**Background**

Growers with small or wet fields cannot run a tractor sprayer over them. Contractors who serve them need a folding, battery-electric crop-spraying quadcopter with a 35 litre tank, carried on a pickup between farms. The maker builds farm sprayers and light aluminium equipment, and will make 2,000 aircraft a year.

**Goals**

- Carry 35 litres (35 kg) and spray up to 20 L/min.
- Take-off mass at most 90 kg, with full thrust at least 1.5 times the take-off weight for gusts.
- Hover for 5 minutes with a full tank and land with a fifth of the charge left.
- One gloved person refills the liquid, renews the charge and folds the aircraft, without tools.
- Accept a filling hose up to 80 mm across.

**Constraints**

- Folded for the pickup: within 1,250 x 1,250 x 900 mm.
- Open, with rotors turning: within a 3 m square pad.
- Everything but the landing gear stays 180 mm above the ground, over stubble.
- Electric units to IP67. The aircraft is washed down daily and lives in fertiliser and pesticide mist.
- Works cost with one battery: at most 4,500 euros.
- The plastics shop gets voids in sections thicker than 6 mm.
- Final assembly is by hand, with ordinary drivers and jigs.

## Design

## What 90 kg asks of each rotor

At 90 kg and 1.5 times the weight, each rotor must lift 90 × 9.81 × 1.5 / 4 = 331 N. I design for 340 N. My mass budget is 40 kg empty with battery, so 75 kg full.

A rotor that fills the 3 m pad could be 1,430 mm across. The motors would then move out 52 mm sideways and 105 mm lengthwise, and the longer arms would fold to about 1.3 m, past the pickup's limit. I take 1,220 mm, with motors 1,466 mm apart across and 1,360 mm along, which leaves about 140 mm between discs.

A 1,000 mm rotor needs 22% more hover power. I estimate 50 A a motor at 75 kg. At 90 kg the four draw 200 × 1.2^1.5 = 263 A, and pumps, nozzles and electronics bring that to about 293 A at nominal voltage. The small rotor would take it to about 350 A, past the pack's 300 A. On a low pack mine passes it too at 90 kg: 293 × 276 / 254 = 318 A. At the estimated 81 kg that is 276 A, to be measured; above about 86 kg the aircraft needs a stronger pack.

## Choices that shape the aircraft

| Question | Taken | Rejected, and why |
|---|---|---|
| Which way do arms fold? | Sideways, all the same way round, one along each side of the frame | Downward: the pod's tip is 750 mm from the pin, which is 552 mm up. Upward: 1,300 mm high. Two arms on one side would overlap at this height |
| How is liquid renewed? | Tank stays, filled through its neck | Lifting out a full tank means 35 kg for one person |
| How is an open arm held? | Gate with a thrust screw, shut by a lever | Loose pin: 0.1 mm of play 45 mm from the hinge is 1.5 mm at the motor |
| What is the frame? | Four sawn beams and four sawn corner blocks | Milled corners: too much machine time for the cost aim |
| What are the blades? | Moulded nylon | Laid-up carbon: eight a set, 16,000 a year by hand |

The tank sits ahead of the middle and the battery behind. Full, 35 kg × 45 mm offsets about three quarters of 11.6 kg × 175 mm. As the tank empties, the rear rotors take more of the load.

## An arm that folds and stays stiff

The carbon tube is 50 mm outside and 46 inside. At its socket's mouth it carries 340 N × 578 mm = 197 N m, or 56 MPa on a section modulus of 3,480 mm³. A 40/36 mm tube would have half the stiffness.

At the fold pin the moment is 340 × 0.66 = 224 N m. The fork's lugs stand 67.3 mm apart between their middles, so each takes 3.3 kN: 39 MPa of bearing on a 12 mm pin in a 7.1 mm lug. A closed web carries the moment from the socket to the pin.

The rotor's torque tries to swing the arm. On the two arms where that is the folding way, the gate takes 24 / 0.045 = 530 N at peak torque. The lever bears on its catch above its own pin, so load holds it shut.

Leads and hose pass through the corner, the fork and the tube. Two loose turns inside the tube take up the change in length on folding.

## Motor, controller and blades

At 90 kg a hover takes 221 N a rotor. With 20 N m at 340 N, that is 13 N m, against 14 rated; full thrust needs 20 against a 24 peak. A direct-drive outrunner therefore needs no reducer, if a test shows that it stays cool enough in a long hover; if not, it needs a larger stator. Two 6002 bearings carry the shaft.

The controller hangs its board in a finned lid and is potted there. It sits inboard of the pod, under the rotor's wash.

At 2,700 rpm I estimate a 6.3 kN pull from each blade:

- on the 16 mm bush over its 15 mm length: 26 MPa;
- on the 10 mm bolt: 40 MPa in double shear, but 3,150 N × 8.75 mm / 98 mm³ = 281 MPa in bending, so it is bought in A4-70 strength, which yields at 450 MPa; A4-50 would yield at 210;
- in each 5 mm clamp plate at its waist, 3,150 N / 110 mm²: 29 MPa.

A solid aerofoil gives stiffness in torsion, but its root is 15 mm thick and the shop stops at 6. So the blade is moulded twice: a spar round the bush, then a skin round the warm spar.

## Liquid and power

Two 10 L/min pumps beside the sump each feed two nozzles through a two-channel flow meter. Hoses are 12 mm at the pumps and 8 mm in the arms. Each nozzle spins a 60 mm disc at up to 16,000 rpm, which takes 0.12 N m.

The pack is 53.2 V, 30 Ah. Its grooves slide down two rails with 0.3 mm of play a side. Two ledges carry it, and a sprung catch hooks over one. It plugs into a power board in the tail, which feeds the arms through sealed, keyed plugs. Pumps and 12 V sensors have different sockets, so their leads can't be exchanged.

## Pieces and how they are made

| Family | Material | Process and what it asks |
|---|---|---|
| Beams, corner blocks, rails, seats, battery case | aluminium 6063-T6 | Extruded, sawn, drilled: one constant section |
| Forks, arm roots, latches, leg sockets, straps, mounts, motor bases, bells, controller lids | aluminium A380 | Die-cast with draft; only working faces, rims and holes machined |
| Skids, crossbars | aluminium 6061-T6 | Bent or sawn tube |
| Clamp plates | aluminium 6061-T6 | Laser-cut, bolt holes reamed |
| Deck, sensor hangers | aluminium 5052-H32 | Laser-cut; hangers bent |
| Blades, stems, claws, tees, saddles | PA6-GF30 | Injection moulded: blades in two shots, the rest cored to thin walls |
| Nose, tail, pods | ASA | Injection moulded |
| Tank | HDPE | Blow-moulded, neck up |
| Hinge pins | stainless steel 304 | Headed, ground, tapped |
| Pack base and lid; filler cap; spray discs | PC-ABS V0; PP; acetal | Injection moulded; the cap's thread is cut |
| Motor shafts; magnet yokes | stainless steel 303; mild steel S235 | Turned |
| Pack gaskets | rubber EPDM | Die-cut |

At 8,000 forks a year a die pays for itself. The beams need only saws and jigs, which serves the cost aim. Motor kits, arm tubes, pumps, valves, cells, radars, cameras and flight electronics are bought. Standard screws are A4 stainless against the spray.

## Building it and getting back in

Beams and corners are screwed together first, then claws, rails and landing gear. Each arm is built on the bench with its controller, motor, pod and nozzle, then pinned to its fork. Flight electronics and power board follow. The tank comes down from above with its pumps fitted, and four screws hold it. Covers and battery go on last. An arm, motor or controller is changed without soldering.

## Verdicts against the brief

| Target | Verdict |
|---|---|
| 35 L | To be tested by filling the first tank |
| 20 L/min | Missed on paper: pumps are rated 2 × 10, with no margin for losses. The losses in hoses, meter, valves and nozzles have to be worked out, and larger pumps chosen to suit and tested; they may add weight |
| 90 kg | Met on estimate: the parts add up to about 46 kg empty, 81 kg full; to be weighed |
| Thrust 1.5 × weight | To be tested: 4 × 340 / (81 × 9.81) = 1.71 |
| 5 min hover | To be tested: 24 Ah at about 254 A is 5.7 min |
| Folded size | Met: about 1,115 x 1,110 x 810 mm |
| 3 m pad | Met: 2,686 x 2,580 mm |
| 80 mm hose | Met: neck bore about 94 mm |
| 180 mm clearance | Met: 204 mm under the terrain radar |
| One person, no tools | To be tested with gloves |
| IP67 | Missed at the battery plug, which is drained, not sealed: it must be sealed, with the pack in or out. A seal for the floating plug and a cover for the bare socket have to be worked out. The motors are vented, so their windings must be sealed too. The rest is to be tested |
| 4,500 euros | Not costed; extrusions, castings and moulded blades serve it, but pieces, bought units and labour have to be priced |
| Assembly by hand, ordinary drivers and jigs | Not shown: reach to every screw and nut has to be tried on the first aircraft |
| Sections under 6 mm | Met in the blades: the spar's eye is 5.4 mm and the skin over it 4.9 mm. Missed at the corner screws of the pack's lid and base, about 6.2 mm: the screws' wells must be widened. The other mouldings have to be measured |

Weak spots, all still open:

- The aircraft is about 15% over my 40 kg budget. The changes to come must fit in the 9 kg left below 90, with a stronger pack included if they add more than about 5 kg.
- I estimate up to 150 MPa at one edge of the arm root's web, close to the casting alloy's yield. It needs a proof load. A broken arm drops the aircraft, so that edge must first be thickened until the stress is safe for a casting under repeated load, at some cost in weight. How thick has to be worked out from the stresses in the whole web.
- The bond between a blade's two shots is unproven. The first blades must be cut open and whirl-tested, also for flutter.
- All four arms must be swung half way before the first goes into its claw. The trial with gloves must show that one person manages it.
- The cap's tether must be undone before the cap turns. It needs a ring that turns round the neck.
- There is no wired emergency stop; the radio disarms the motors. If the link drops on the ground, the flight controller is set to stop the rotors by itself, so that nobody reaches between them for the pack's button. Whether that is enough has to be asked of the buyer.

To the buyer: the model that follows doesn't yet have the new pumps, plug seal, winding seals, arm roots, wider screw wells in the pack or tether ring. No aircraft should fly before the arm roots are changed, and none should be sold before the rest are. The arm's proof load, the blades' whirl test and a trial of the ground stop with the blades off also come before the first flight.

design.py (build123d, millimetres) builds the pieces and their assembly, and ends with product, the parts list, where each made piece names the folder of its shop programs. Its other words: bodies: what moves as one, the first standing still; joins: how the copies of a body hold; joints: a tree, each at 0 in the pose drawn; stops: copies that meet at the end of a range; springs: their two ends; cables: drawn only; order: each copy with the way it comes from, and how far; show: about six seconds of the product at work; carries: the load of its use; yearly: how many are made in a year; spec: the ratings, loads, sizes and flows of such a product; drives: what moves each axis; tools: tool points with their payload; balances: it walks, flies, swims or balances. Part 1 of 4:

FILE: design.py
"""Folding crop-spraying quadcopter with a 35 litre tank. +y is the nose, +x the right side, z is up."""
import math
from functools import cache

from build123d import *


# ---- Layout
MOTOR_X, MOTOR_Y, ARM_Z = 733, 680, 552
ARM_ANGLE = 37  # of the arms, from the cross axis
HINGE_REACH, HINGE_OFFSET = 660, 38  # fold pin: from the motor, and beside the tube's axis
FOLD_SIDE, FOLD_END = 119, 135  # all four arms fold the same way round: along a side, or across an end
TUBE_D, TUBE_BORE, TUBE_FROM, TUBE_TO = 50, 46, -644, -60

# ---- Mouldings
INSIDE_R, SHUT_LEAN = 1.2, 4  # inside corners are rounded with half a wall; where the halves of a mould shut on each other they lean from the pull

# ---- Frame
BEAM_W, BEAM_H, BEAM_WALL, BEAM_Z = 25, 45, 2.5, 512
BEAM_MID, BEAM_TOP = BEAM_Z + BEAM_H / 2, BEAM_Z + BEAM_H
SIDE_X, SIDE_HALF = 169.5, 220
CROSS_Y, CROSS_HALF = 285.5, 139
BEAM_SCREW_Z, BEAM_WEB, BEAM_RIB = (-11, 11), (6.5, 8), (4, 17)  # two webs bear the screws that pass through, a rib takes those from above
TIE_Z, TIE_BOSS, TIE_WALL = -14, 11, 12  # in flight the beams' undersides pull: a screw along each beam ties it to the corner
SIDE_SCREW_Y, CROSS_SCREW_X = 208, 130
DECK_SCREW_X, BRACKET_SCREW_X, NOSE_SCREW_X = (-90, -45, 45, 90), (-24, 24), (-70, 70)
CORNER_H, CORNER_LAP, CORNER_HALF = 76, 10, 36
CORNER_TOP = BEAM_Z + CORNER_H
SEAT_FROM, SEAT_H, SEAT_WALL, SEAT_SCREW_Y = -120, 32, 1.6, (-88, 130)
SEAT_TOP = BEAM_TOP + SEAT_H
DUCT_Z, DUCT_D = 570, 20  # cable way from the seat into the corner
RAIL_W, RAIL_NOSE, RAIL_BACK, RAIL_FROM, RAIL_WALL = 41.4, 110.3, 6, 500, 3  # 0.3 of play a side in the pack's grooves
CATCH_PIN, CATCH_OPEN, CATCH_HALF, HOOK_TIP = (118, 570), 10, 17.4, 115.5  # a sprung catch in the left rail hooks over the pack's ledge
SPRING_Z, SPRING_SEAT, SPRING_D, SPRING_WIRE, SPRING_FREE = 584, 124.2, 6.5, 0.8, 35
GUIDE_Y, GUIDE_R = (-61.5, 167), 10  # four noses keep the tank in place by its corners
CLAW_W, CLAW_R, CLAW_WALL = 22, 26, 2.4
BUFFER_X, BUFFER_H = 8.5, 2.3  # a rubber buffer in each jaw, past the middle of the folded tube
SIDE_CLAW_Y, END_CLAW_X = 30, 112

# ---- Arm hinge and latch: x along the arm from the fold pin, y towards the side that the arm folds to
FORK_BASE, FORK_BASE_T, FORK_END, FORK_BACK, FORK_LIP = -22, 8.5, 66, -36, 29
FORK_OUT, FORK_IN, LUG_OUT, LUG_IN, LUG_R = 36.2, 29.1, 37.2, 30.1, 16  # at full thrust each lug takes 3.3 kN
LUG_BAND, LUG_BAND_TO = 38.4, 17  # a thicker band of each jaw runs into its lug
FORK_SCREWS = [(y, z) for y in (-20, 20) for z in (-19, 19)]
FORK_WINDOW = 30
HINGE_D, HINGE_HEAD, HINGE_WASHER = 12, 17, (12.2, 18, 1.5)
ROOT_R, ROOT_FROM, ROOT_TO, ROOT_MOUTH = 28.5, 12, 82, 40
ROOT_BARREL, ROOT_HALF, ROOT_WEB = 27, 28.5, 27.5  # a closed web carries the arm's moment from the socket to the pin
PEG_X, PEG_Z = 74, 33  # two screws peg the glued tube, and end flush with its bore
LATCH_X, LATCH_W, LATCH_EYE_W, LATCH_PIN = 45, 34, 18, 4
GATE_Y, GATE_Z, LEVER_Z, GATE_FACE, GATE_CROWN = 35, -42, 44, 31.2, 40.5
LEVER_TIP, STUD_Y, STUD_Z = -66, -14, 36
CATCH_W, CATCH_TOP = 12, 48  # the lever bears on the catch above its own pin, so that the load holds it shut
GATE_OPEN, LEVER_OPEN = 112, 60

# ---- Landing gear
LEG_D, LEG_WALL, LEG_LEAN, SKID_R = 25, 1.5, 15, 55
BAR_X, BAR_Y, BAR_Z, BAR_D, BAR_HALF = 243, 341, 235, 18, 227.5
HUMP_Z, HUMP_Y, FOOT_Y = 133, 145, 238
SOCKET_T, SOCKET_FLOOR, SOCKET_LENGTH, SOCKET_BOLT, SOCKET_HALF = 5, 9, 52, 38, 17
SOCKET_BORE, SOCKET_SLIT, SLIT_FROM = 25.1, 3, 16  # the leg's bolt draws the slit socket shut
SOCKET_SCREWS = [(-9, 24), (-9, -24), (-25, 0)]
TEE_HALF, TEE_BRANCH, TEE_EAR, TEE_BOSS = 38, 46, 8, 11
BAR_BOLT, BAR_BOLT_HALF = 29, 13.5  # a bolt through each tee takes the crossbar's pull in a landing
LEAN = math.tan(math.radians(LEG_LEAN))
LEG_TOP = Vector(BAR_X - (BEAM_Z - BAR_Z) * LEAN, BAR_Y - (BEAM_Z - BAR_Z) * LEAN, BEAM_Z)
LEG_WAY = Vector(LEAN, LEAN, -1).normalized()
LEG_TILT = math.degrees(math.acos(-LEG_WAY.Z))
TEE_RISE = math.degrees(math.asin(LEG_WAY.X))

# ---- Arm tip: x along the arm from the motor's axis, z from the tube's axis
STRAP_W, STRAP_Y, STRAP_EAR, STRAP_GAP = 13, 31.5, 12, 1
ESC_X, ESC_L, ESC_HALF, ESC_SEAM, ESC_TOP, ESC_FIN = -226, 142, 36, 29, 41, 46
ESC_STRAPS = (-46, 46)
ESC_BOARD, ESC_BOARD_SCREWS, ESC_NOTCH_R = (132, 63, 2), [(x, y) for x in (-60, 60) for y in (-20, 20)], 5.5
ESC_BOARD_Z, PAD_SIZE, PAD_Y = 36.5, (68, 12, 0.5), (13, -10.5)  # the board hangs parts down; its back lies on two thermal pads over the transistors
ESC_FINS, ESC_FIN_PITCH = 11, 4.4
ESC_WINDOW = (-56, 26, -13, 13)  # for the leads
ANTENNA_X, ANTENNA_TIP = -230, -118
MOUNT_FROM, MOUNT_HALF, MOUNT_R, MOUNT_TOP, MOUNT_WALL = -153, 36, 54, 31, 3
MOUNT_STRAPS, MOUNT_PEG_X = (-140, -75), -108
POD_WALL, POD_SCREW_Z, POD_SCREWS = 2.2, 9, [(-122, 36), (-27, 52)]
LEAD_HOLE, PHASE_Z, PHASE_PLUG = (-45, 16), (-1, 5.5, 12), -57

# ---- Motor and rotor
MOTOR_D, YOKE_BORE, YOKE_FROM, YOKE_TO, BELL_TOP = 128, 123, 36, 66, 78
BASE_R, BASE_T, BASE_SCREW = 56, 4, 19
STATOR_BORE, STATOR_D, STATOR_FROM, STATOR_TO, STATOR_SLOTS, MAGNETS = 70, 116, 40, 60, 36, 42
SHAFT_D, BEARING_D, BEARING_W, BEARING_GAP = 15, 32, 9, 12  # bearings 6002
BEARING_Z = (MOUNT_TOP, MOUNT_TOP + BEARING_W + BEARING_GAP)
HUB_FROM, PEDESTAL_TOP, SHAFT_HEAD = BEARING_Z[1] + BEARING_W, 89, 20
INNER_SPACER, OUTER_SPACER = (16, 20), (28.75, 31.75)  # bore and diameter of the tubes between the bearings
BELL_VENTS = 18
PLATE_T, PLATE_GAP, PLATE_HALF, BLADE_BOLT_Y = 5, 20, 20, 57
PIVOT_D, WASHER_T = 10, 2
CLAMP_SCREWS = [(x, y) for x in (-11, 11) for y in (-14, 14)]
PLATE_TOP = PEDESTAL_TOP + 2 * PLATE_T + PLATE_GAP
EYE_R, EYE_T = 21, 15.2  # solid: at 2700 rpm a blade pulls on it with 6.3 kN, 26 MPa on the bush
BUSH_D, BUSH_L = 16, 15  # bronze bush in the eye
BLADE_Z = PEDESTAL_TOP + PLATE_T + WASHER_T + EYE_T / 2
BLADE_FOLD = (-120, 126)  # of an anticlockwise blade, until it meets the clamp
ROTOR_TURN, ROTOR_PARKED = -2.5, 12
# From the bolt: span, leading edge (x, z), trailing edge (x, z), thickness, camber. A solid aerofoil of 8 to 10 %, thickest at a quarter of its chord, is stiff enough in torsion not to flutter.
BLADE_ROWS = [(10, 16, 0, -16, 0, 12.4, 0), (26, 20, 1, -23, -1, 13, 0), (45, 28, 4, -37, -6, 13, 1), (70, 39, 10, -58, -16, 11, 3), (95, 44, 12, -65, -19, 10, 4), (145, 42, 11, -63, -17, 9.2, 4.5),
              (220, 37, 9, -56, -12, 8.2, 4), (300, 32, 7, -48, -8, 7, 3.5), (390, 27, 6, -39, -5, 5.4, 3), (480, 22, 5, -30, -2, 4, 2), (535, 19, 5, -26, -1, 3, 1.6), (553, 15, 5, -23, 0, 2.4, 1.4)]
# The solid blade is moulded in two shots of the same nylon, a spar and then the skin round it, so that no wall is thick enough to hold voids
SPAR_SHARE, SPAR_EYE_R, SPAR_EYE_T, SPAR_GATE, PIP_W = 0.4, 17.5, 5.4, 2.4, 4  # the spar's share of the thickness
SPAR_CHORDS = [(0.1, 0.9), (0.08, 0.92), (0.05, 0.8), (0.04, 0.72), (0.04, 0.68), (0.04, 0.64), (0.05, 0.58), (0.08, 0.5), (0.12, 0.42)]  # from and to, as shares of each row's chord
SPAR_PIPS = [(BLADE_ROWS[5], 0.15), (BLADE_ROWS[5], 0.4), (BLADE_ROWS[7], 0.28)]  # they hold the spar off both halves of the second mould, and end flush with the skin

# ---- Nozzle
NOZZLE_X, STEM_TOP, STEM_FOOT, STEM_HALF, STEM_DEPTH, STEM_EAR_T, STEM_WALL = -10, 10, -222, 16, 18, 5, 3
STEM_EAR_Y, SPINNER_EAR_Y, SPINNER_EAR_T = 38, 27, 7  # a straight driver passes the lower ears on its way to the upper ones
STEM_BAND_Z, HOSE_GUIDE_Z = -128, -112
VALVE_Z, VALVE_SCREWS, VALVE_PORT = -153, [(-7.2, 26), (7.2, -26)], 16
SPINNER_FOOT, GUARD_R, GUARD_SCREW_R, FEED_R, DISC_R, DISC_Z = -276, 43, 13.5, 30, 30, -295
FEED_TOP, FEED_Z, SPOUT, SPOUT_FOOT = -250, -268, (16.4, 19), -289  # the liquid runs down a ring round the shaft onto the disc's middle

# ---- Tank and covers. A facet is a point, and the bearing and rise of its outward normal; each has its mirror image.
TANK_WALL, TANK_SEAM, TANK_BLEND, TANK_RIM = 3, 45, 4, 6
TANK_TOP = [((196, 45, 620), 1.5, 0), ((196, 45, 620), -1.5, 0), ((196, 45, 655), 1.5, 18), ((196, 45, 655), -1.5, 18), ((105, 45, 757), 3, 61), ((105, 45, 757), -3, 61),
            ((0, 45, 757), 90, 88.5), ((0, 45, 757), -90, 88.5), ((0, 170, 753), 90, 58), ((0, 240, 700), 90, 0), ((114, 240, 650), 66, 0), ((114, 242, 710), 35, 48),
            ((0, -100, 650), -90, 0), ((0, -42, 755), -90, 54), ((193, -76, 620), -45, 0), ((0, 45, SEAT_TOP), 0, -90)]
TANK_BOTTOM = [((149, 45, 400), 1.2, 0), ((149, 45, 400), -1.2, 0), ((0, 190, 400), 90, 0), ((147, 152, 400), 52, 0), ((0, -70, 400), -90, 0), ((147, -45, 400), -45, 0),
               ((0, 45, 314), 90, -89), ((0, 45, 314), -90, -89), ((0, 0, 640), 0, 90)]
OUTLET_Y, SUMP_Z, SUMP_RISE = 142, 287, 1  # the outlet's flange lies flat on the sump's floor
TANK_SUMP = [((46, 45, 288), 1.5, -27), ((46, 45, 288), -1.5, -27), ((0, 45, SUMP_Z), 90, SUMP_RISE - 90), ((0, 45, SUMP_Z), -90, SUMP_RISE - 90), ((0, 172, 292), 90, -40), ((0, -30, 290), -90, -45), ((0, -62, 0), -90, 0), ((0, 186, 0), 90, 0), ((0, 0, 340), 0, 90)]
TANK_BAND = [((152, 45, 400), 1.5, 0), ((152, 45, 400), -1.5, 0), ((152, 76, 400), 30, 0), ((152, 14, 400), -30, 0), ((0, 110, 400), 90, 0), ((0, -20, 400), -90, 0),
             ((0, 45, 326), 90, -88), ((0, 45, 326), -90, -88), ((0, 0, 620), 0, 90)]
TANK_DENTS = [([((0, 172, 0), -90, 0), ((86, 172, 0), -22, 0), ((0, 172, 560), -90, 68), ((0, 172, 358), -90, -68), ((0, 212, 0), 90, 0)], 8, -1),  # in front
              ([((0, -78, 0), 90, 0), ((116, -78, 0), 22, 0), ((0, 0, 540), 0, -90), ((0, 0, 820), 0, 90), ((0, -125, 0), -90, 0)], 6, -1),  # for the battery
              *[([((0, -68, 0), 90, 0), ((x + 32, -68, 0), 25, 0), ((x - 32, -68, 0), 155, 0), ((0, -68, 702), 90, 65), ((0, -68, 612), 90, -65), ((0, -100, 0), -90, 0)], 6, 1) for x in (-64, 64)]]
NECK_TILT, NECK_AT, NECK_D, NECK_THREAD = 30, (198, TANK_SEAM, 779), 100, 20
CAP_D, CAP_H, CAP_WALL, CAP_RIBS = 112, 27, 3, 12
CAP_BORE, CAP_LIFT, NECK_PITCH, NECK_START = 100.4, 1.7, 6, -20
CAP_ROOT, CAP_GROOVE, CAP_RELIEF = 103.6, 4.15, -9  # its thread is cut, not moulded
CAP_MOUTH, CAP_CHAMFER = 104.2, 2  # a chamfer at both ends of the thread, so that its ridge runs out low and blunt
COVER_WALL, COVER_SCREW = 2.5, (145.5, 277.5)  # a screw into each corner block holds the covers
NOSE = [((0, 245, 705), 90, 57.5), ((114, 244, 705), 40, 48), ((195, 215, 630), 9, 0), ((179, 322, 610), 42, 0), ((0, 368, 620), 90, 0), ((0, 365, 620), 90, -20),
        ((173, 330, 585), 8, -19), ((0, 305, 508), 90, SHUT_LEAN - 90), ((0, 170, 600), -90, 0)]
NOSE_EDGE = [(-230, 192), (-115, 243), (115, 243), (230, 192)]  # where the nose meets the tank
TAIL = [((198, -150, 563), 0, 3), ((195, -150, 622), 0, 42), ((0, -100, 644), -90, 88.5), ((0, -262, 640), -90, 70), ((0, -324, 603), -90, 40), ((0, -328, 528), -90, 3),
        ((197, -276, 592), -42, 3), ((195, -276, 615), -42, 45), ((0, -102, 590), 90, 3), ((0, 0, 480), 0, -90)]
TAIL_DISH = [((0, 0, 606), 0, -90), ((124, 0, 606), 0, -52), ((0, -300, 606), -90, -45), ((124, -262, 606), -48, -45), ((0, -40, 606), 90, 0), ((0, 0, 700), 0, 90)]
TAIL_PANEL = [((0, -330, 528), -90, 3), ((0, -327.7, 572), -90, 60), ((72, -330, 528), -30, 3), ((0, -305, 0), 90, 0), ((0, 0, 480), 0, -90)]  # raised on the rear face
TAIL_SKIRT, TAIL_FOOT, KNUCKLE_ROOM = 563, 528, 592
RTK_X, RTK_Y, RTK_Z = 167, -258, 654
POD_HEAD = [((0, 70, 20), 90, 0), ((0, 70, 17), 90, -17), ((90, 0, 20), 2, -19), ((90, 32, 20), 42, -19), ((90, 0, 20), 3, 55), ((90, 32, 20), 42, 55), ((0, 70, 23), 90, 50),
            ((-38, 70, 20), 135, -10), ((0, 0, 34), 90, 88.8), ((0, 0, -49), 90, -88), ((0, 52, -38), 90, -58), ((-84, 0, 0), 178, 0)]
POD_NECK = [((-100, 42, 20), 90, 0), ((-100, 0, 30), 90, 88.8), ((-153, 0, -37), 160, -84), ((-100, 42, -20), 90, -45), ((-30, 0, 0), 2, 0), ((-175, 0, 0), 178, 0)]
POD_SCOOP = [((0, 60.5, -3), -90, 11), ((0, 60.5, -3), -90, 55), ((0, 60.5, -3), -46, 48), ((0, 100, 0), 90, 0), ((0, 0, -60), 0, -90), ((-90, 0, 0), 180, 0)]  # in the left flank

# ---- Battery, boards and sensors
PACK_Y, PACK_HALF_X, PACK_HALF_Y, PACK_FROM, PACK_SEAM, PACK_TOP, PACK_WALL = -175, 115, 80, 385, 598, 632, 3
PACK_BASE_H, PACK_GROOVE, PACK_FLARE, BAY_ROOM = 12, (42, 5), 5, 8  # the grooves flare in the base, so that they find the rails
LEDGE_X, LEDGE_T = 120, 4  # the pack hangs on the rails by two ledges of its lid
GASKET_T, GASKET_GAP, COLLAR_D = 2, 1.6, 6.5  # collars round the screws limit the gaskets' squeeze
CASE_FROM, CASE_TO = PACK_FROM + GASKET_GAP, PACK_SEAM - GASKET_GAP
PACK_PORTS = [(x, y) for x in (-106, 106) for y in (-71, 71)]
PLUG_Y, PLUG_SCREW_X, HANDLE_SCREW_X = -105, 40, 64  # from the pack's middle
PLUG_BLADES, POST_X, POST_HOLE = (-24, -16, -8, 8, 16, 24), 14, 8.2
DATA_PINS, DATA_HOLE = [(29, -2), (29, 2)], 1.2  # the pack's CAN
PLUG_FLOAT, PLUG_EAR, SOCKET_EAR = 1.5, 3, 4  # the plug floats on two rubber bushes; the socket's ears lie under two screws of the board
CELL_TERMINALS, CELL_TERMINAL_Y = (-70, 70, 88), 40  # minus, plus, balance and thermistor plug
MANAGER, MAIN_LEAD_X, MAIN_LEAD_Z, SEAL_HALF, SEAL_TOP = (-95, 95, -70, -42, 587, 624), 16, 617.5, 26, 626
POWER_BOARD, POWER_BOARD_Y, POWER_BOARD_Z = (196, 56, 2), -290, 565
BOARD_TOP = POWER_BOARD_Z + POWER_BOARD[2]
# Leads of the boards. Power board: x outward, y from the board's middle. Controller board: x, y.
ARM_SOCKET_X, MOTOR_LEADS = 70, {"front inner": 11, "front outer": 0, "rear outer": -11, "rear inner": -22}
ARM_PIN_HOLE, ARM_PLUG_Z, ARM_PLUG_REACH = 4.2, 19, 10
HUB_Y, HUB_SOCKETS = 23.5, {"rear radar": -40, "left pump": -55, "left nose": -72, "flow meter": 40, "right pump": 55, "right nose": 72, "rear camera": 86}
RTK_SOCKET = (55, -21)
ESC_LEADS = {"plus": (-38.5, 4.6), "minus": (-38.5, -4.6), "signal": (-48, 0), "nozzle": (-48.5, 10), "valve": (-49.5, -10)}
ESC_PHASES, PHASE_LEAD, CAPACITOR_Y = (-22, 0, 22), (-3.2, 0.3), 24.4  # middle of each half bridge, its lead from there, and the rows of capacitors
MODULE_X, MODULE_BACK, SOCKET_PITCH = 67, CROSS_Y - 31, 10
SHEET_T, SHEET_R = 3, 4
NOSE_PLATE_Y, TAIL_PLATE_Y = 300, -263
RADAR_Z, CAMERA_Z, REAR_RADAR_Z, REAR_CAMERA_X, UNIT_SCREW = 417, 474, 447, 92, 22
PUMP_X, PUMP_Z, PUMP_NUT_X, PUMP_NUT_Y, PUMP_FOOT = 78, 283, 112, 45, 313
METER_Z, METER_NUT_X, LEVEL_X, LEVEL_Z, LEVEL_NUT_Y = 430, 44, -151.6, 352, 20
TANK_SCREW_Y, TANK_NUT_X, TANK_NUT_D = (-10, 100), 147.85, 12.5  # four screws through the side beams hold the tank down
TERRAIN_SCREWS = [(x, y) for x in (-30, 30) for y in (-18, 18)]

X, Y, Z = Vector(1, 0, 0), Vector(0, 1, 0), Vector(0, 0, 1)


# ---- Features
def sin(angle):
    return math.sin(math.radians(angle))


def cos(angle):
    return math.cos(math.radians(angle))


def tan(angle):
    return math.tan(math.radians(angle))


def polar(r, angle):
    return r * cos(angle), r * sin(angle)


def cut(*solids):
    add(list(solids), mode=Mode.SUBTRACT)


def trim(solid):
    add(solid, mode=Mode.INTERSECT)


def rect(u0, u1, v0, v1):
    return [(u0, v0), (u1, v0), (u1, v1), (u0, v1)]


def mirrored(half):
    """A closed outline from its half at positive u."""
    return [*half, *[(-p[0], *p[1:]) for p in reversed(half) if p[0]]]


def corners(points, r=0, inset=0):
    """Each corner (u, v, radius if not r) of an outline drawn in by inset, as the start, middle and end of its arc, its radius and its turn."""
    spots = [Vector(p[0], p[1]) for p in points]
    sense = math.copysign(1, sum(a.cross(b).Z for a, b in zip(spots, spots[1:] + spots[:1])))
    out = []
    for k, p in enumerate(spots):
        a, b = (p - spots[k - 1]).normalized(), (spots[(k + 1) % len(spots)] - p).normalized()
        turn = math.atan2(a.cross(b).Z, a.dot(b))
        inward = Z.cross(a + b).normalized() * sense
        p = p + inward * (inset / math.cos(turn / 2))
        radius = points[k][2] if len(points[k]) > 2 else r
        radius = radius and max(radius - inset * math.copysign(1, turn * sense), 0.3)
        run = radius * abs(math.tan(turn / 2))
        out.append((p - a * run, p + inward * math.copysign(radius / math.cos(turn / 2) - radius, turn * sense), p + b * run, radius, turn))
    return out


def outline(points, r=0, inset=0, plane=Plane.XY):
    arcs, edges = corners(points, r, inset), []
    for (start, middle, end, radius, _), following in zip(arcs, arcs[1:] + arcs[:1]):
        if radius:
            edges.append(Edge.make_three_point_arc(start, middle, end))
        if (following[0] - end).length > 1e-5:
            edges.append(Edge.make_line(end, following[0]))
    return plane * Wire(edges)


def pad(points, start, end, r=0, draft=0, plane=Plane.XY, inset=0):
    """An outline extruded from start to end along the plane's normal; it narrows on the way by the draft angle."""
    first = outline(points, r, inset, plane.offset(start))
    if not draft:
        return Solid.extrude(Face(first), plane.z_dir * (end - start))
    return Solid.make_loft([first, outline(points, r, inset + abs(end - start) * tan(draft), plane.offset(end))], ruled=True)


def two_way(points, low, parting, high, r=0, draft=1, plane=Plane.XY):
    """A pad that is drafted both ways from its parting plane."""
    return pad(points, parting, low, r, draft, plane) + pad(points, parting, high, r, draft, plane)


def box(x0, x1, y0, y1, z0, z1, r=0):
    return pad(rect(x0, x1, y0, y1), z0, z1, r)


def rod(at, way, d, length, draft=0):
    """A round boss or hole from a point; it narrows on the way by the draft angle."""
    plane = Plane(Vector(at), z_dir=Vector(way))
    return Solid.make_cone(d / 2, d / 2 - length * tan(draft), length, plane) if draft else Solid.make_cylinder(d / 2, length, plane)


def turned(profile, r=0):
    """A profile (radius, z) revolved about z."""
    return Solid.revolve(Face(outline(profile, r, plane=Plane.XZ)), 360, Axis.Z)


def ring(bore, d, z0, z1):
    return turned(rect(bore / 2, d / 2, z0, z1))


def pocket(room, mouth, r=INSIDE_R):
    """The room of a pocket that opens towards mouth, with all its corners rounded."""
    rim = room.faces().sort_by(Axis((0, 0, 0), mouth))[-1].edges()
    return room.solid().fillet(r, [edge for edge in room.edges() if edge not in rim])


def boss(at, way, d, length, draft):
    """A round boss that stands on a flat wall, its root rounded."""
    r, foot = d / 2, d / 2 + INSIDE_R + 0.1
    return Plane(Vector(at), z_dir=Vector(way)) * turned([(0, -0.5), (foot, -0.5), (foot, 0), (r, 0, INSIDE_R), (r - length * tan(draft), length), (0, length)])


def well(at, way, d, length, draft, r=INSIDE_R):
    """A round pocket from its floor, which is rounded to r; it widens on the way by the draft angle."""
    return Plane(Vector(at), z_dir=Vector(way)) * turned([(0, 0), (d / 2, 0, r), (d / 2 + length * tan(draft), length), (0, length)])


def hexagon(across, z0, z1):
    return pad([polar(across / 2 / cos(30), 60 * k) for k in range(6)], z0, z1)


def around(solid, count, first=0):
    return [Rot(0, 0, first + 360 * k / count) * solid for k in range(count)]


def faceted(facets, r, inset=0, twin=Vector(-1, 1, 1)):
    """The body that the facets enclose, its edges rounded to r; inset gives the room behind a wall."""
    core, seen = Solid.make_box(3000, 3000, 3000, Plane((-1500, -1500, -1500))), set()
    for point, bearing, rise in facets:
        normal = (cos(bearing) * cos(rise), sin(bearing) * cos(rise), sin(rise))
        for flip in (Vector(1, 1, 1), twin):
            p, n = (Vector(*(a * b for a, b in zip(v, flip))) for v in (point, normal))
            if (key := tuple(round(v, 4) + 0.0 for v in (*n, p.dot(n)))) not in seen:
                seen.add(key)
                core = core - Solid.make_box(9000, 9000, 6000, Plane(Plane(p - n * r, z_dir=n).from_local_coords((-4500, -4500, 0)), x_dir=Plane(p, z_dir=n).x_dir, z_dir=n))
    return core.solid().offset_3d([], r - inset, kind=Kind.ARC)


def hole(at, along, d, depth, **finish):
    return {"at": tuple(at), "along": tuple(along), "d": d, "depth": depth, **finish}


PITCH = {3: 0.5, 4: 0.7, 5: 0.8, 6: 1, 8: 1.25, 12: 1.75}


def tapped(at, along, size, length):
    return hole(at, along, round(size - PITCH[size], 1), length + 3 * PITCH[size] + 0.3 * size, tap=size, tap_depth=length)


def drill(holes):
    """Cuts drilled, reamed and tapped holes; depth is to the drill's point."""
    for h in holes:
        r, cone = h.get("ream", h["d"]) / 2, 0.3 * h["d"]
        mouth = [(h["tap"] / 2, -0.5), (h["tap"] / 2, h["tap_depth"]), (r, h["tap_depth"])] if "tap" in h else [(r, -0.5)]
        cut(Plane(h["at"], z_dir=h["along"]) * turned([(0, -0.5), *mouth, (r, h["depth"] - cone), (0, h["depth"])]))


def at(point, way=Z):
    """The place of a screw whose head looks along way."""
    return Plane(Vector(point), z_dir=Vector(way)).location


# ---- Places
SIGNS = [(1, 1), (-1, 1), (-1, -1), (1, -1)]  # arms 1 to 4: front right, front left, rear left, rear right
ARMS = [Pos(sx * MOTOR_X, sy * MOTOR_Y, ARM_Z) * Rot(0, 0, math.degrees(math.atan2(sy * sin(ARM_ANGLE), sx * cos(ARM_ANGLE)))) for sx, sy in SIGNS]
HINGES = [arm * Pos(-HINGE_REACH, 0, 0) for arm in ARMS]
FOLDS = [FOLD_END, FOLD_SIDE, FOLD_END, FOLD_SIDE]
ROTORS = [arm * Rot(0, 0, ROTOR_TURN * (-1) ** k) for k, arm in enumerate(ARMS)]
ENDS = [Rot(0, 0, 0), Rot(0, 0, 180)]
SOCKETS = [Pos(sx * LEG_TOP.X, sy * LEG_TOP.Y, BEAM_Z) * Rot(0, 0, math.degrees(math.atan2(sy, sx))) for sx, sy in SIGNS]
TEES = [Plane((sx * BAR_X, sy * BAR_Y, BAR_Z), x_dir=Vector(sx, 0, 0) - way * (sx * way.X), z_dir=-way).location for sx, sy in SIGNS for way in [Vector(sx * LEG_WAY.X, sy * LEG_WAY.Y, LEG_WAY.Z)]]
NECK = Pos(NECK_AT) * Rot(0, NECK_TILT, 0)
OUTLET = Pos(0, OUTLET_Y, SUMP_Z + (OUTLET_Y - TANK_SEAM) * tan(SUMP_RISE)) * Rot(SUMP_RISE, 0, 0)
PACK = Pos(0, PACK_Y, 0)
LEFT_RAIL = PACK * ENDS[1]
ESC = Pos(ESC_X, 0, 0)
ESC_FACE_DOWN = Pos(0, 0, ESC_BOARD_Z) * Rot(180, 0, 0)


def spot(place, x=0, y=0, z=0):
    return (place * Pos(x, y, z)).position


def heading(place, x, y, z):
    return (spot(place, x, y, z) - spot(place)).normalized()


def folded_axis(k, along):
    """A point on the axis of arm k's tube when it is folded."""
    return spot(HINGES[k] * Pos(0, HINGE_OFFSET, 0) * Rot(0, 0, FOLDS[k]), along, -HINGE_OFFSET)


# ---- Tank and covers
def blended(first, second, r, mode=Mode.ADD):
    """One solid joined to or cut from another, the seam rounded."""
    with BuildPart() as both:
        add(first)
        add(second, mode=mode)
        fillet(both.edges(Select.NEW), r)
    return both.part


@cache
def tank_body(wall=0):
    r, mitre = NECK_D / 2 - 1.05 * wall, wall * tan(22.5)  # the neck's wall is a little thicker
    neck = NECK * turned([(0, wall), (r, wall), (r, -NECK_THREAD - 7 - mitre), (r + 4, -NECK_THREAD - 11 - mitre), (r + 4, mitre - 84), (r - 12, mitre - 100), (0, mitre - 100)])
    front, *rear = [faceted(facets, radius, -wall, Vector(twin, 1, 1)) for facets, radius, twin in TANK_DENTS]
    upper = blended(faceted(TANK_TOP, 12, wall), neck, TANK_BLEND + wall)
    for dent in rear:
        upper = blended(upper, dent, TANK_RIM - wall, Mode.SUBTRACT)
    lower = blended(faceted(TANK_BOTTOM, 12, wall), faceted(TANK_SUMP, 10, wall), TANK_BLEND + wall) + faceted(TANK_BAND, 8, wall)
    return blended(upper, blended(lower, front, TANK_RIM - wall, Mode.SUBTRACT), TANK_BLEND + wall)


def helix(section, z, turn, halves):
    """A section (radius, z) of the neck's coarse thread, swept upward from z and from the bearing turn by so many half turns."""
    half = Solid.sweep(Face(outline(section, plane=Plane.XZ)), Edge.make_helix(NECK_PITCH, NECK_PITCH / 2, NECK_D / 2), is_frenet=True)
    return [Pos(0, 0, z + NECK_PITCH * k / 2) * Rot(0, 0, turn + 180 * k) * half for k in range(halves)]


@cache
def tank_outside():
    r = NECK_D / 2
    with BuildPart() as body:
        add(tank_body())
        for ridge in helix([(r - 0.5, -1.7), (r + 1.5, -0.6), (r + 1.5, 0.6), (r - 0.5, 1.7)], NECK_START, 20, 3):
            add(NECK * ridge)
    return body.part


@cache
def tank_moulding():
    with BuildPart() as tank:
        add(tank_outside())
        cut(tank_body(TANK_WALL))
    return tank.part


TANK_NUTS = [at((s * TANK_NUT_X, y, BEAM_MID), X * s) for s in (1, -1) for y in TANK_SCREW_Y]
TANK_HOLES = [hole(spot(OUTLET), heading(OUTLET, 0, 0, 1), 22, 16), *[hole(spot(nut), heading(nut, 0, 0, -1), TANK_NUT_D, 10) for nut in TANK_NUTS],
              *[hole((s * PUMP_NUT_X, TANK_SEAM + t * PUMP_NUT_Y, 314), Z, 8, 9) for s in (-1, 1) for t in (-1, 1)],
              *[hole((s * METER_NUT_X, -70, METER_Z), Y, 8, 9) for s in (-1, 1)], *[hole((LEVEL_X, TANK_SEAM + s * LEVEL_NUT_Y, LEVEL_Z), X, 8, 9) for s in (-1, 1)]]


def make_tank():
    with BuildPart() as tank:
        add(tank_moulding())
        drill(TANK_HOLES)
    return tank.part


@cache
def cap_moulding():
    """Its origin is the middle of the face that presses the gasket."""
    skirt = CAP_WALL - CAP_H
    with BuildPart() as cap:
        add(turned([(0, CAP_WALL), (CAP_D / 2 - 2, CAP_WALL, 3), (CAP_D / 2 - 1.3, skirt), (CAP_BORE / 2 + 0.25, skirt), (CAP_BORE / 2, 0), (0, 0)]))
        add(around(pad(rect(CAP_BORE / 2 + 1, CAP_D / 2 + 2, -2, 2), skirt, 0, 1, 1.5), CAP_RIBS))
        add(pad(rect(-44, 44, -1.6, 1.6), CAP_WALL, CAP_WALL + 5, 1, 2))
        add(rod((0, 0, CAP_WALL), Z, 16, 5, 3))
        cut(rod((0, 0, 0), Z, 9.85, CAP_WALL + 5, -0.55))  # seat of the breather
        add(pad(rect(CAP_BORE / 2 + 1, CAP_D / 2 + 10, -5, 5), skirt, skirt + 3, 2, 2))  # eye for the tether
        cut(rod((CAP_D / 2 + 6, 0, skirt), Z, 3, 3))
        cut(turned([(0, skirt), (CAP_MOUTH / 2, skirt), (CAP_MOUTH / 2 - CAP_CHAMFER, skirt + CAP_CHAMFER), (0, skirt + CAP_CHAMFER)]))  # lead-in
    return cap.part


CAP_THREAD_Z = NECK_START - CAP_LIFT + 0.9  # of the groove's middle, where the neck's ridge starts


def make_filler_cap():
    root, top = CAP_ROOT / 2 + 0.05, CAP_RELIEF + 2 * CAP_GROOVE - 0.3
    inner = root - CAP_CHAMFER
    with BuildPart() as cap:
        add(cap_moulding())
        for groove in helix(rect(NECK_D / 2 - 1, CAP_ROOT / 2, -CAP_GROOVE / 2, CAP_GROOVE / 2), CAP_THREAD_Z - 1.5 * NECK_PITCH, 200, 8):
            cut(groove)
        cut(turned([(root, CAP_RELIEF), (root, top), (inner, top), (inner, CAP_RELIEF - CAP_CHAMFER)]))
    return cap.part


@cache
def nose_body(wall=0):
    with BuildPart() as body:
        add(faceted(NOSE, 12, wall))
        for side in (-1, 1):  # scoops on the shoulders
            scoop = [((side * 138, 262, 640), 90 + side * 96, -12), ((0, 262, 640), -90, -15), ((0, 262, 640), -90, -86), ((0, 0, 760), 0, 90), ((side * 260, 0, 0), 90 - side * 90, 0), ((0, 420, 0), 90, 0)]
            cut(faceted(scoop, 5, -wall, Vector(1, 1, 1)))
            if wall == COVER_WALL:
                fillet(body.edges(Select.NEW), INSIDE_R)
        room = [((45, 341, 552), -100, 0), ((0, 346, 590), -90, 80), ((0, 0, 470), 0, -90), ((0, 420, 0), 90, 0), ((260, 0, 0), 0, 0), ((-100, 0, 0), 180, 0)]
        cut(faceted(room, 4, -wall, Vector(1, 1, 1)))  # for the folded front right arm
        if wall == COVER_WALL:
            fillet(body.edges(Select.NEW), INSIDE_R)
    return body.part


NOSE_BEHIND = [*NOSE_EDGE, (230, 100), (-230, 100)]


NOSE_TAB = 3
NOSE_HOLES = [hole((x, CROSS_Y, BEAM_Z - NOSE_TAB), Z, 4.5, NOSE_TAB + 3) for x in NOSE_SCREW_X] + [
    hole((side * COVER_SCREW[0], COVER_SCREW[1], z), -Z, d, depth) for side in (-1, 1) for z, d, depth in ((650, 9.5, 20), (CORNER_TOP + NOSE_TAB, 5.5, NOSE_TAB + 3))]


@cache
def nose_moulding():
    face = CROSS_Y + BEAM_W / 2
    with BuildPart() as cover:
        add(nose_body())
        cut(nose_body(COVER_WALL), pad(NOSE_BEHIND, 480, 780))
        cut(pad(rect(-260, 260, 440, KNUCKLE_ROOM + 4), -160, -face - 7, 0, 1.5, Plane.XZ))  # over the frame
        for side in (-1, 1):
            cut(*[pad(rect(side * x, side * 260, 440, z), -280, -380, 0, 1.5, Plane.XZ) for x, z in ((148, CORNER_TOP + 0.5), (160, KNUCKLE_ROOM + 2))])  # beside the hinges
            x, low, top = COVER_SCREW[0], CORNER_TOP - 0.6, CORNER_TOP + NOSE_TAB + 0.8
            angle = [(x - 10, low), (x + 9, low), (x + 9, top), (x - 6.8, top, INSIDE_R), (x - 6.8, top + 12), (x - 10, top + 12)]
            add(pad([(side * u, *v) for u, *v in angle], -362, 7 - COVER_SCREW[1], 0, 0.57, Plane.XZ) & nose_body(0.4))  # tab on the corner block
        cut(pad(rect(-END_CLAW_X - 14, -END_CLAW_X + 14, 480, KNUCKLE_ROOM - 1), -280, -380, 2, 1, Plane.XZ))  # slot for the claw
        add([pad(rect(x - 14, x + 14, BEAM_Z - NOSE_TAB - 0.4, BEAM_Z + 0.31), -face - 32, 7 - CROSS_Y, 0, 0.57, Plane.XZ) & nose_body(0.4) for x in NOSE_SCREW_X])  # tabs under the cross beam
    return cover.part


def make_nose_cover():
    with BuildPart() as cover:
        add(nose_moulding())
        drill(NOSE_HOLES)
    return cover.part


BAY_X, BAY_Y = PACK_HALF_X + BAY_ROOM, PACK_Y - PACK_HALF_Y - BAY_ROOM
CATCH_NOTCH = rect(-141, -PACK_HALF_X, PACK_Y - 20, PACK_Y + 20)
TAIL_BAY = mirrored([(BAY_X, -60), (BAY_X, BAY_Y, 5), (36, BAY_Y, 2), (36, PACK_Y + PLUG_Y - 15, 3)])


@cache
def tail_body(wall=0):
    above = box(-260, 260, -400, 0, TAIL_FOOT - 8, 700)
    with BuildPart() as body:
        add(faceted(TAIL, 10, wall) & above)
        add(faceted(TAIL_PANEL, 4, wall) & above)
        if not wall:
            fillet(body.edges(Select.NEW).filter_by(lambda edge: edge.center().Z > TAIL_FOOT), INSIDE_R)
        cut(faceted(TAIL_DISH, 10, -wall))
        if wall == COVER_WALL:
            fillet(body.edges(Select.NEW), INSIDE_R)
        add([well((side * RTK_X, RTK_Y, RTK_Z - wall), -Z, 33 - 2 * wall, 42, 5, INSIDE_R if wall else 0) for side in (-1, 1)])
        if not wall:
            fillet(body.edges(Select.NEW), INSIDE_R)
    return body.part


def make_tail_cover():
    with BuildPart() as cover:
        add(tail_body())
        cut(tail_body(COVER_WALL), box(-260, 260, -250, 0, 470, TAIL_SKIRT), box(-260, 260, -400, 0, 470, TAIL_FOOT))
        cut(*[pad(rect(side * 150, side * 260, -400, -208), 470, KNUCKLE_ROOM, 0, 1.5) for side in (-1, 1)])  # over the hinges
        cut(pad(rect(96, 260, -400, -260), 470, KNUCKLE_ROOM, 0, 1.5), pad(rect(-260, -122, -400, -260), 470, KNUCKLE_ROOM, 0, 1.5))
        cut(pad(rect(-187, 187, -135, -40), 470, SEAT_TOP, 0, 1.5))  # its wings rest on the tank seats
        cut(pad(TAIL_BAY, 660, 560, 0, -1), pad(CATCH_NOTCH, 660, 560, 3, -1))
        for side in (-1, 1):
            foot = Vector(side * COVER_SCREW[0], -COVER_SCREW[1], CORNER_TOP)
            add(rod(foot, Z, 15, 70, -0.6) & tail_body(1))
            cut(well(foot + Z * 2.5, Z, 10.4, 70, 0.6, 0.8), rod(foot, Z, 5.5, 3), rod((side * RTK_X, RTK_Y, RTK_Z), -Z, 12.5, COVER_WALL))
    return cover.part


@cache
def pod_body(wall=0):
    with BuildPart() as body:
        add(faceted(POD_HEAD, 7, wall, Vector(1, -1, 1)))
        add(faceted(POD_NECK, 6, wall, Vector(1, -1, 1)))
        if not wall:
            fillet(body.edges(Select.NEW), INSIDE_R)
        scoop = faceted(POD_SCOOP, 3, -wall, Vector(1, 1, 1))
        cut(scoop, scoop.mirror(Plane.XZ))
        if wall == POD_WALL:
            fillet(body.edges(Select.NEW), INSIDE_R)
    return body.part


def pod_windows():
    """Round the motor, round its mount, round the nozzle stem, and the hose's outlet."""
    return [rod((0, 0, 24), Z, 2 * BASE_R + 3, 50), box(-160, 0, -1, MOUNT_HALF + 1.2, 22, 74),
            pad(rect(NOZZLE_X - STEM_DEPTH - 2, NOZZLE_X + STEM_DEPTH + 2, -90, -35), 1, -STEM_HALF - 1, 0, SHUT_LEAN, Plane.XZ), rod((52, 0, -35), -Z, 14, 55)]


def pod_end():
    """What lies beyond the neck's open end."""
    return pad([*[(MOUNT_FROM + (y - 46) * tan(SHUT_LEAN), y) for y in (-1, 60)], (-200, 60), (-200, -1)], -90, 90)


@cache
def make_pod_left():
    with BuildPart() as pod:
        add(pod_body())
        cut(pod_body(POD_WALL), box(-200, 120, -90, 0, -60, 50))
        for x, y in POD_SCREWS:
            add(rod((x, y, POD_SCREW_Z), Y, 10.5, 30, -1) & pod_body(1))
            fillet(pod.edges(Select.NEW), INSIDE_R)
            cut(well((x, y + 2, POD_SCREW_Z), Y, 6.4, 30, 1, 0.3), rod((x, y, POD_SCREW_Z), Y, 3.4, 2))
        cut(pod_end(), *pod_windows())
    return pod.part


def make_pod_right():
    with BuildPart() as pod:
        add(make_pod_left())
        mirror(about=Plane.XZ, mode=Mode.REPLACE)
    return pod.part


# ---- Blades
def on_camber(row, t):
    span, x0, z0, x1, z1, _, camber = row
    return Vector(x0 + (x1 - x0) * t, span, z0 + (z1 - z0) * t + camber * 4 * t * (1 - t))


def blade_line(row, skin, count=9):
    """Points from the leading to the trailing edge of a section, on its upper skin (1) or its lower skin (-1)."""
    span, thick, points = row[0], row[5], []
    for k in range(count):
        t = 1 - cos(90 * k / (count - 1))
        front = t ** (0.5 if span > 30 else 1)
        half = 0.55 + (thick / 2 - 0.55) * (4 * front * (1 - front)) ** (1.4 if span > 30 else 0.7)
        points.append(on_camber(row, t) + Z * skin * half)
    return points


def blade_curve(row, skin):
    points = blade_line(row, skin)
    return Edge.make_spline(points, parameters=list(range(len(points))))


def blade_section(row):
    upper, lower = blade_line(row, 1), blade_line(row, -1)
    return Wire([blade_curve(row, 1), Edge.make_line(upper[-1], lower[-1]), blade_curve(row, -1), Edge.make_line(lower[0], upper[0])])


@cache
def blade_skin():
    return Solid.make_loft([blade_section(row) for row in BLADE_ROWS])


def spar_row(row, start, end):
    front, back = on_camber(row, start), on_camber(row, end)
    return row[0], front.X, front.Z, back.X, back.Z, SPAR_SHARE * row[5], row[6] * (end - start) ** 2


SPAR_ROWS = [spar_row(row, *chord) for row, chord in zip(BLADE_ROWS, SPAR_CHORDS)]


def blade_eye(r, thick):
    gate = two_way(rect(-5, 5, -r, 4 - r), -0.4 * thick, 0, 0.4 * thick, 0, 0.6)  # flat for the gate
    return [*[rod((0, 0, 0), way, 2 * r, thick / 2, 1) for way in (Z, -Z)], gate]


def spar_pips():
    return [Pos(on_camber(row, t)) * two_way(rect(-PIP_W / 2, PIP_W / 2, -PIP_W, PIP_W), -row[5], 0, row[5], 1.5, 3) for row, t in SPAR_PIPS]


def spar_stub():
    """What trimming leaves of the spar's gate; the skin closes over it."""
    return box(-SPAR_GATE / 2, SPAR_GATE / 2, -SPAR_EYE_R - 0.1, 1 - SPAR_EYE_R, -SPAR_GATE / 2, SPAR_GATE / 2)


@cache
def spar_body():
    with BuildPart() as spar:
        add(Solid.make_loft([blade_section(row) for row in SPAR_ROWS], ruled=True))
        add(blade_eye(SPAR_EYE_R, SPAR_EYE_T))
        cut(rod((0, 0, -EYE_T), Z, BUSH_D, 2 * EYE_T))  # moulded round the bush
    return spar.part


@cache
def make_blade_spar_cw():
    with BuildPart() as spar:
        add(spar_body())
        add([pip & blade_skin() for pip in spar_pips()])
    return spar.part


@cache
def blade_outside():
    with BuildPart() as blade:
        add(blade_skin())
        add(blade_eye(EYE_R, EYE_T))
        cut(rod((0, 0, -EYE_T), Z, BUSH_D, 2 * EYE_T))
    return blade.part


@cache
def make_blade_cw():
    with BuildPart() as blade:
        add(blade_outside())
        cut(spar_body())
        cut(*spar_pips(), spar_stub())
    return blade.part


def other_hand(piece):
    with BuildPart() as twin:
        add(piece)
        mirror(about=Plane.YZ, mode=Mode.REPLACE)
    return twin.part


def make_blade_spar_ccw():
    return other_hand(make_blade_spar_cw())


def make_blade_ccw():
    return other_hand(make_blade_cw())


def make_blade_bush():
    with BuildPart() as bush:
        add(ring(PIVOT_D + 0.04, BUSH_D, -BUSH_L / 2, BUSH_L / 2))
    return bush.part


# ---- Frame
BEAM_SECTION = [(u * s, v * s) for s in (1, -1) for u, v in [(11, -22.5), (12.5, -21), (12.5, -18), (11.7, -17.2), (12.5, -16.4), (12.5, 16.4), (11.7, 17.2), (12.5, 18), (12.5, 21), (11, 22.5)]]
ROOM_U, ROOM_V = BEAM_W / 2 - BEAM_WALL, BEAM_H / 2 - BEAM_WALL
BEAM_ROOMS = [mirrored([(ROOM_U, BEAM_WEB[1]), (ROOM_U, ROOM_V), (BEAM_RIB[0], ROOM_V), BEAM_RIB]), rect(-ROOM_U, ROOM_U, -BEAM_WEB[0], BEAM_WEB[0]),
              *[rect(side * TIE_BOSS / 2, side * ROOM_U, -ROOM_V, -BEAM_WEB[1]) for side in (-1, 1)], [(u, TIE_Z + v, 2.2) for u, v in rect(-2.3, 2.3, -2.3, 2.3)]]
SEAT_SECTION, SEAT_ROOM = (rect(w - BEAM_W / 2, BEAM_W / 2 - w, w - SEAT_H / 2, SEAT_H / 2 - w) for w in (0, SEAT_WALL))
RAIL_SECTION = [(RAIL_NOSE, -RAIL_W / 2, 2), (SIDE_X - BEAM_W / 2, -RAIL_W / 2, 1), (SIDE_X - BEAM_W / 2, RAIL_W / 2, 1), (RAIL_NOSE, RAIL_W / 2, 2)]
GUIDE_SECTION = [(0, -GUIDE_R, 1), (2 * GUIDE_R, -GUIDE_R, GUIDE_R - 0.5), (2 * GUIDE_R, GUIDE_R, GUIDE_R - 0.5), (0, GUIDE_R, 1)]
GUIDE_ROOM = [(RAIL_BACK, 2 - GUIDE_R), (2 * GUIDE_R - 2, 2 - GUIDE_R, GUIDE_R - 2.5), (2 * GUIDE_R - 2, GUIDE_R - 2, GUIDE_R - 2.5), (RAIL_BACK, GUIDE_R - 2)]
RAIL_IN, RAIL_OUT = RAIL_NOSE + RAIL_WALL, SIDE_X - BEAM_W / 2 - RAIL_BACK
RAIL_ROOM = rect(RAIL_IN, RAIL_OUT, RAIL_WALL - RAIL_W / 2, RAIL_W / 2 - RAIL_WALL)


def profile(section, rooms, start, end, holes, plane=Plane.XY, r=0):
    """A length of extrusion with its holes."""
    with BuildPart() as piece:
        with BuildSketch(plane.offset(start)):
            add(Face(outline(section, r)))
            for room in rooms:
                add(Face(outline(room, 1)), mode=Mode.SUBTRACT)
        extrude(amount=end - start, dir=plane.z_dir)
        drill(holes)
    return piece.part


def through_beam(x, d, levels=BEAM_SCREW_Z):
    return [hole((x, BEAM_W / 2, z), -Y, d, BEAM_W + 3) for z in levels]


def beam_ends(half, screw_x):
    return [h for side in (-1, 1) for h in (*through_beam(side * screw_x, 5.5, BEAM_SCREW_Z[1:]), tapped((side * half, 0, TIE_Z), X * -side, 6, 20))]


def side_beam_holes(side):
    """x runs forward along the beam."""
    return [*beam_ends(SIDE_HALF, SIDE_SCREW_Y), *[h for y in (PACK_Y, *GUIDE_Y) for h in through_beam(y, 5.5)], *through_beam(side * SIDE_CLAW_Y, 4.5), *[h for y in TANK_SCREW_Y for h in through_beam(y, 6.6, [0])],
            *[tapped((x, 0, BEAM_H / 2), -Z, 4, 7) for x in SEAT_SCREW_Y]]


CROSS_HOLES = [*beam_ends(CROSS_HALF, CROSS_SCREW_X), *through_beam(-END_CLAW_X, 4.5), *[tapped((x, 0, BEAM_H / 2), -Z, 4, 7) for x in DECK_SCREW_X],
               *[tapped((x, 0, -BEAM_H / 2), Z, 4, 9.5) for x in (*BRACKET_SCREW_X, *NOSE_SCREW_X)]]
SEAT_HOLES = [h for x in SEAT_SCREW_Y for h in (hole((x, 0, SEAT_H / 2), -Z, 9, 6), hole((x, 0, -SEAT_H / 2), Z, 4.5, 5))]
GUIDE_HOLES = [tapped((0, 0, BEAM_MID + z), X, 5, 8) for z in BEAM_SCREW_Z]
RAIL_HOLES = [*[tapped((SIDE_X - BEAM_W / 2, 0, BEAM_MID + z), -X, 5, 8) for z in BEAM_SCREW_Z], tapped((SIDE_X - BEAM_W / 2, 0, SPRING_Z), -X, 4, 8),
              *[hole((CATCH_PIN[0], side * RAIL_W / 2, CATCH_PIN[1]), Y * -side, LATCH_PIN - 0.2, RAIL_WALL + 4, ream=LATCH_PIN - 0.03) for side in (-1, 1)]]

# The catch, as (x, z): hub, back, thumb tab, ramp, hook, and the toe that stops it against the rail's nose. Its pin lies under the hook, so that lifting the pack doesn't open it.
HOOK_Z, HOOK_ROOT, HUB_R = PACK_SEAM + LEDGE_T + 0.3, LEDGE_X + 0.4, 4.2
CATCH_SECTION = [(CATCH_PIN[0] - HUB_R, CATCH_PIN[1] - HUB_R, 4), (CATCH_PIN[0] + HUB_R, CATCH_PIN[1] - HUB_R, 4), (CATCH_PIN[0] + HUB_R, 574, 2), (SPRING_SEAT + 1, SPRING_Z - 5.5, 0.4), (SPRING_SEAT + 1, SPRING_Z - 4.2, 0.4), (SPRING_SEAT, SPRING_Z - 3.6),
                 (SPRING_SEAT, SPRING_Z + 3.6), (SPRING_SEAT + 1, SPRING_Z + 4.2, 0.4), (SPRING_SEAT + 1, 612, 10), (127, PACK_TOP, 1.2), (124, PACK_TOP, 1.2), (122.5, 621, 5), (HOOK_TIP, HOOK_Z + 2, 0.5), (HOOK_TIP, HOOK_Z, 0.3), (HOOK_ROOT, HOOK_Z, 0.3),
                 (HOOK_ROOT, 596, 0.5), (RAIL_IN, 596, 0.5), (RAIL_IN, 593.5, 0.5), (HOOK_ROOT, 592, 1), (HOOK_ROOT, 582, 3), (CATCH_PIN[0] - HUB_R, 573, 3)]
CATCH_HOLES = [hole((CATCH_PIN[0], -CATCH_HALF, CATCH_PIN[1]), Y, LATCH_PIN + 0.1, 2 * CATCH_HALF + 4)]


def make_right_beam():
    return profile(BEAM_SECTION, BEAM_ROOMS, -SIDE_HALF, SIDE_HALF, side_beam_holes(1), Plane.YZ)


def make_left_beam():
    return profile(BEAM_SECTION, BEAM_ROOMS, -SIDE_HALF, SIDE_HALF, side_beam_holes(-1), Plane.YZ)


def make_cross_beam():
    return profile(BEAM_SECTION, BEAM_ROOMS, -CROSS_HALF, CROSS_HALF, CROSS_HOLES, Plane.YZ)


def make_tank_seat():
    return profile(SEAT_SECTION, [SEAT_ROOM], SEAT_FROM, SIDE_HALF, SEAT_HOLES, Plane.YZ, 2)


def make_tank_guide():
    return profile(GUIDE_SECTION, [GUIDE_ROOM], BEAM_Z, BEAM_TOP, GUIDE_HOLES)


def make_battery_rail():
    return profile(RAIL_SECTION, [RAIL_ROOM], RAIL_FROM, PACK_SEAM, RAIL_HOLES)


def make_battery_catch():
    return profile(CATCH_SECTION, [], -CATCH_HALF, CATCH_HALF, CATCH_HOLES, Plane.XZ)


def make_catch_spring():
    with BuildPart() as spring:
        add(ring(SPRING_D - 2 * SPRING_WIRE, SPRING_D, 0, RAIL_OUT - SPRING_SEAT))
    return spring.part


def corner_section(hand):
    """The extrusion that joins two beams and carries a fork, and its voids; hand 1 is the front right corner, -1 the front left."""
    side_in, cross_in = SIDE_X - BEAM_W / 2, CROSS_Y - BEAM_W / 2
    arm = lambda x, y: tuple(spot(HINGES[0], x, y))[:2]
    section = [arm(FORK_BASE, -CORNER_HALF), arm(FORK_BASE, CORNER_HALF), (CROSS_HALF, CROSS_Y + BEAM_W / 2), (CROSS_HALF, cross_in), (CROSS_SCREW_X - 8, cross_in), (CROSS_SCREW_X - 8, cross_in - CORNER_LAP),
               (CROSS_SCREW_X + 2, cross_in - CORNER_LAP), (side_in - CORNER_LAP - 4, 244), (side_in - CORNER_LAP, SIDE_HALF + 8), (side_in - CORNER_LAP, SIDE_SCREW_Y - 10), (side_in, SIDE_SCREW_Y - 10), (side_in, SIDE_HALF), (SIDE_X + BEAM_W / 2, SIDE_HALF)]
    tie_x, tie_y = CROSS_HALF + TIE_WALL, SIDE_HALF + TIE_WALL  # seats of the tie screws' heads
    voids = [[arm(-28, -11), arm(-28, 13), arm(-39, 13), arm(-43, 22), arm(-59, 23), arm(-58, -1), (SIDE_X - 11, tie_y + 4), (SIDE_X - 8, tie_y), (SIDE_X + 6.5, tie_y), (SIDE_X + 6.5, tie_y + 6), (SIDE_X + 5.3, tie_y + 9), (SIDE_X + 5.3, tie_y + 14.5)],
             rect(tie_x, tie_x + 8, CROSS_Y - 6.5, CROSS_Y + 6.5)]
    return [[(hand * x, y) for x, y in points] for points in (section, *voids)]


def corner_holes(hand):
    hinge, socket = HINGES[hand < 0], SOCKETS[hand < 0]
    inward, low, high = heading(hinge, -1, 0, 0), BEAM_MID + TIE_Z, BEAM_MID + BEAM_SCREW_Z[1]
    ties = [hole((hand * CROSS_HALF, CROSS_Y, low), X * hand, 6.6, TIE_WALL + 3), hole((hand * SIDE_X, SIDE_HALF, low), Y, 6.6, TIE_WALL + 3)]
    wells = [hole((hand * 181, CROSS_Y, low), X * -hand, 10.5, 27), hole((hand * SIDE_X, 300, low), -Y, 10.5, 37)]  # the tie screws go in from behind the fork
    return [hole(spot(hinge, FORK_BASE), inward, 25, 72), hole((hand * SIDE_X, SIDE_HALF, DUCT_Z), Y, DUCT_D, 28), *ties, *wells,
            *[tapped(spot(hinge, FORK_BASE, y, z), inward, 6, 12) for y, z in FORK_SCREWS],
            tapped((hand * (SIDE_X - BEAM_W / 2 - CORNER_LAP), SIDE_SCREW_Y, high), X * hand, 5, 12), tapped((hand * CROSS_SCREW_X, CROSS_Y - BEAM_W / 2, high), -Y, 5, 12),
            *[tapped(spot(socket, x, y), Z, 5, 9) for x, y in SOCKET_SCREWS], tapped((hand * COVER_SCREW[0], COVER_SCREW[1], CORNER_TOP), -Z, 5, 9)]


def make_corner_block_a():
    section, *voids = corner_section(1)
    return profile(section, voids, BEAM_Z, CORNER_TOP, corner_holes(1))


def make_corner_block_b():
    section, *voids = corner_section(-1)
    return profile(section, voids, BEAM_Z, CORNER_TOP, corner_holes(-1))


SIDE_CLAW = Pos(-SIDE_X - BEAM_W / 2, -SIDE_CLAW_Y, ARM_Z) * Rot(0, 0, 180)
END_CLAW = Pos(-END_CLAW_X, CROSS_Y + BEAM_W / 2, ARM_Z) * Rot(0, 0, 90)
CLAWS = [end * claw for end in ENDS for claw in (SIDE_CLAW, END_CLAW)]


def claw_reach(place, k):
    """From the claw's foot to the middle of its jaw, where the folded tube of arm k touches the jaw's edge."""
    a, b = (spot(place.inverse(), *folded_axis(k, along)) for along in (0, 100))
    slope = (b.X - a.X) / (b.Y - a.Y)
    return a.X - slope * a.Y - abs(slope) * CLAW_W / 2 - TUBE_D / 2 * math.hypot(1, slope) + CLAW_R - 0.2


CLAW_FOOT, CLAW_SCREW_Z = 3.5, [BEAM_MID - ARM_Z + z for z in BEAM_SCREW_Z]
SIDE_REACH, END_REACH = claw_reach(SIDE_CLAW, 1), claw_reach(END_CLAW, 0)


def claw_holes(reach):
    return [*[hole((0, 0, z), X, 4.5, CLAW_FOOT + 2) for z in CLAW_SCREW_Z], *[hole((reach + BUFFER_X, 0, side * (CLAW_R + 4)), Z * -side, 5, 7) for side in (-1, 1)]]
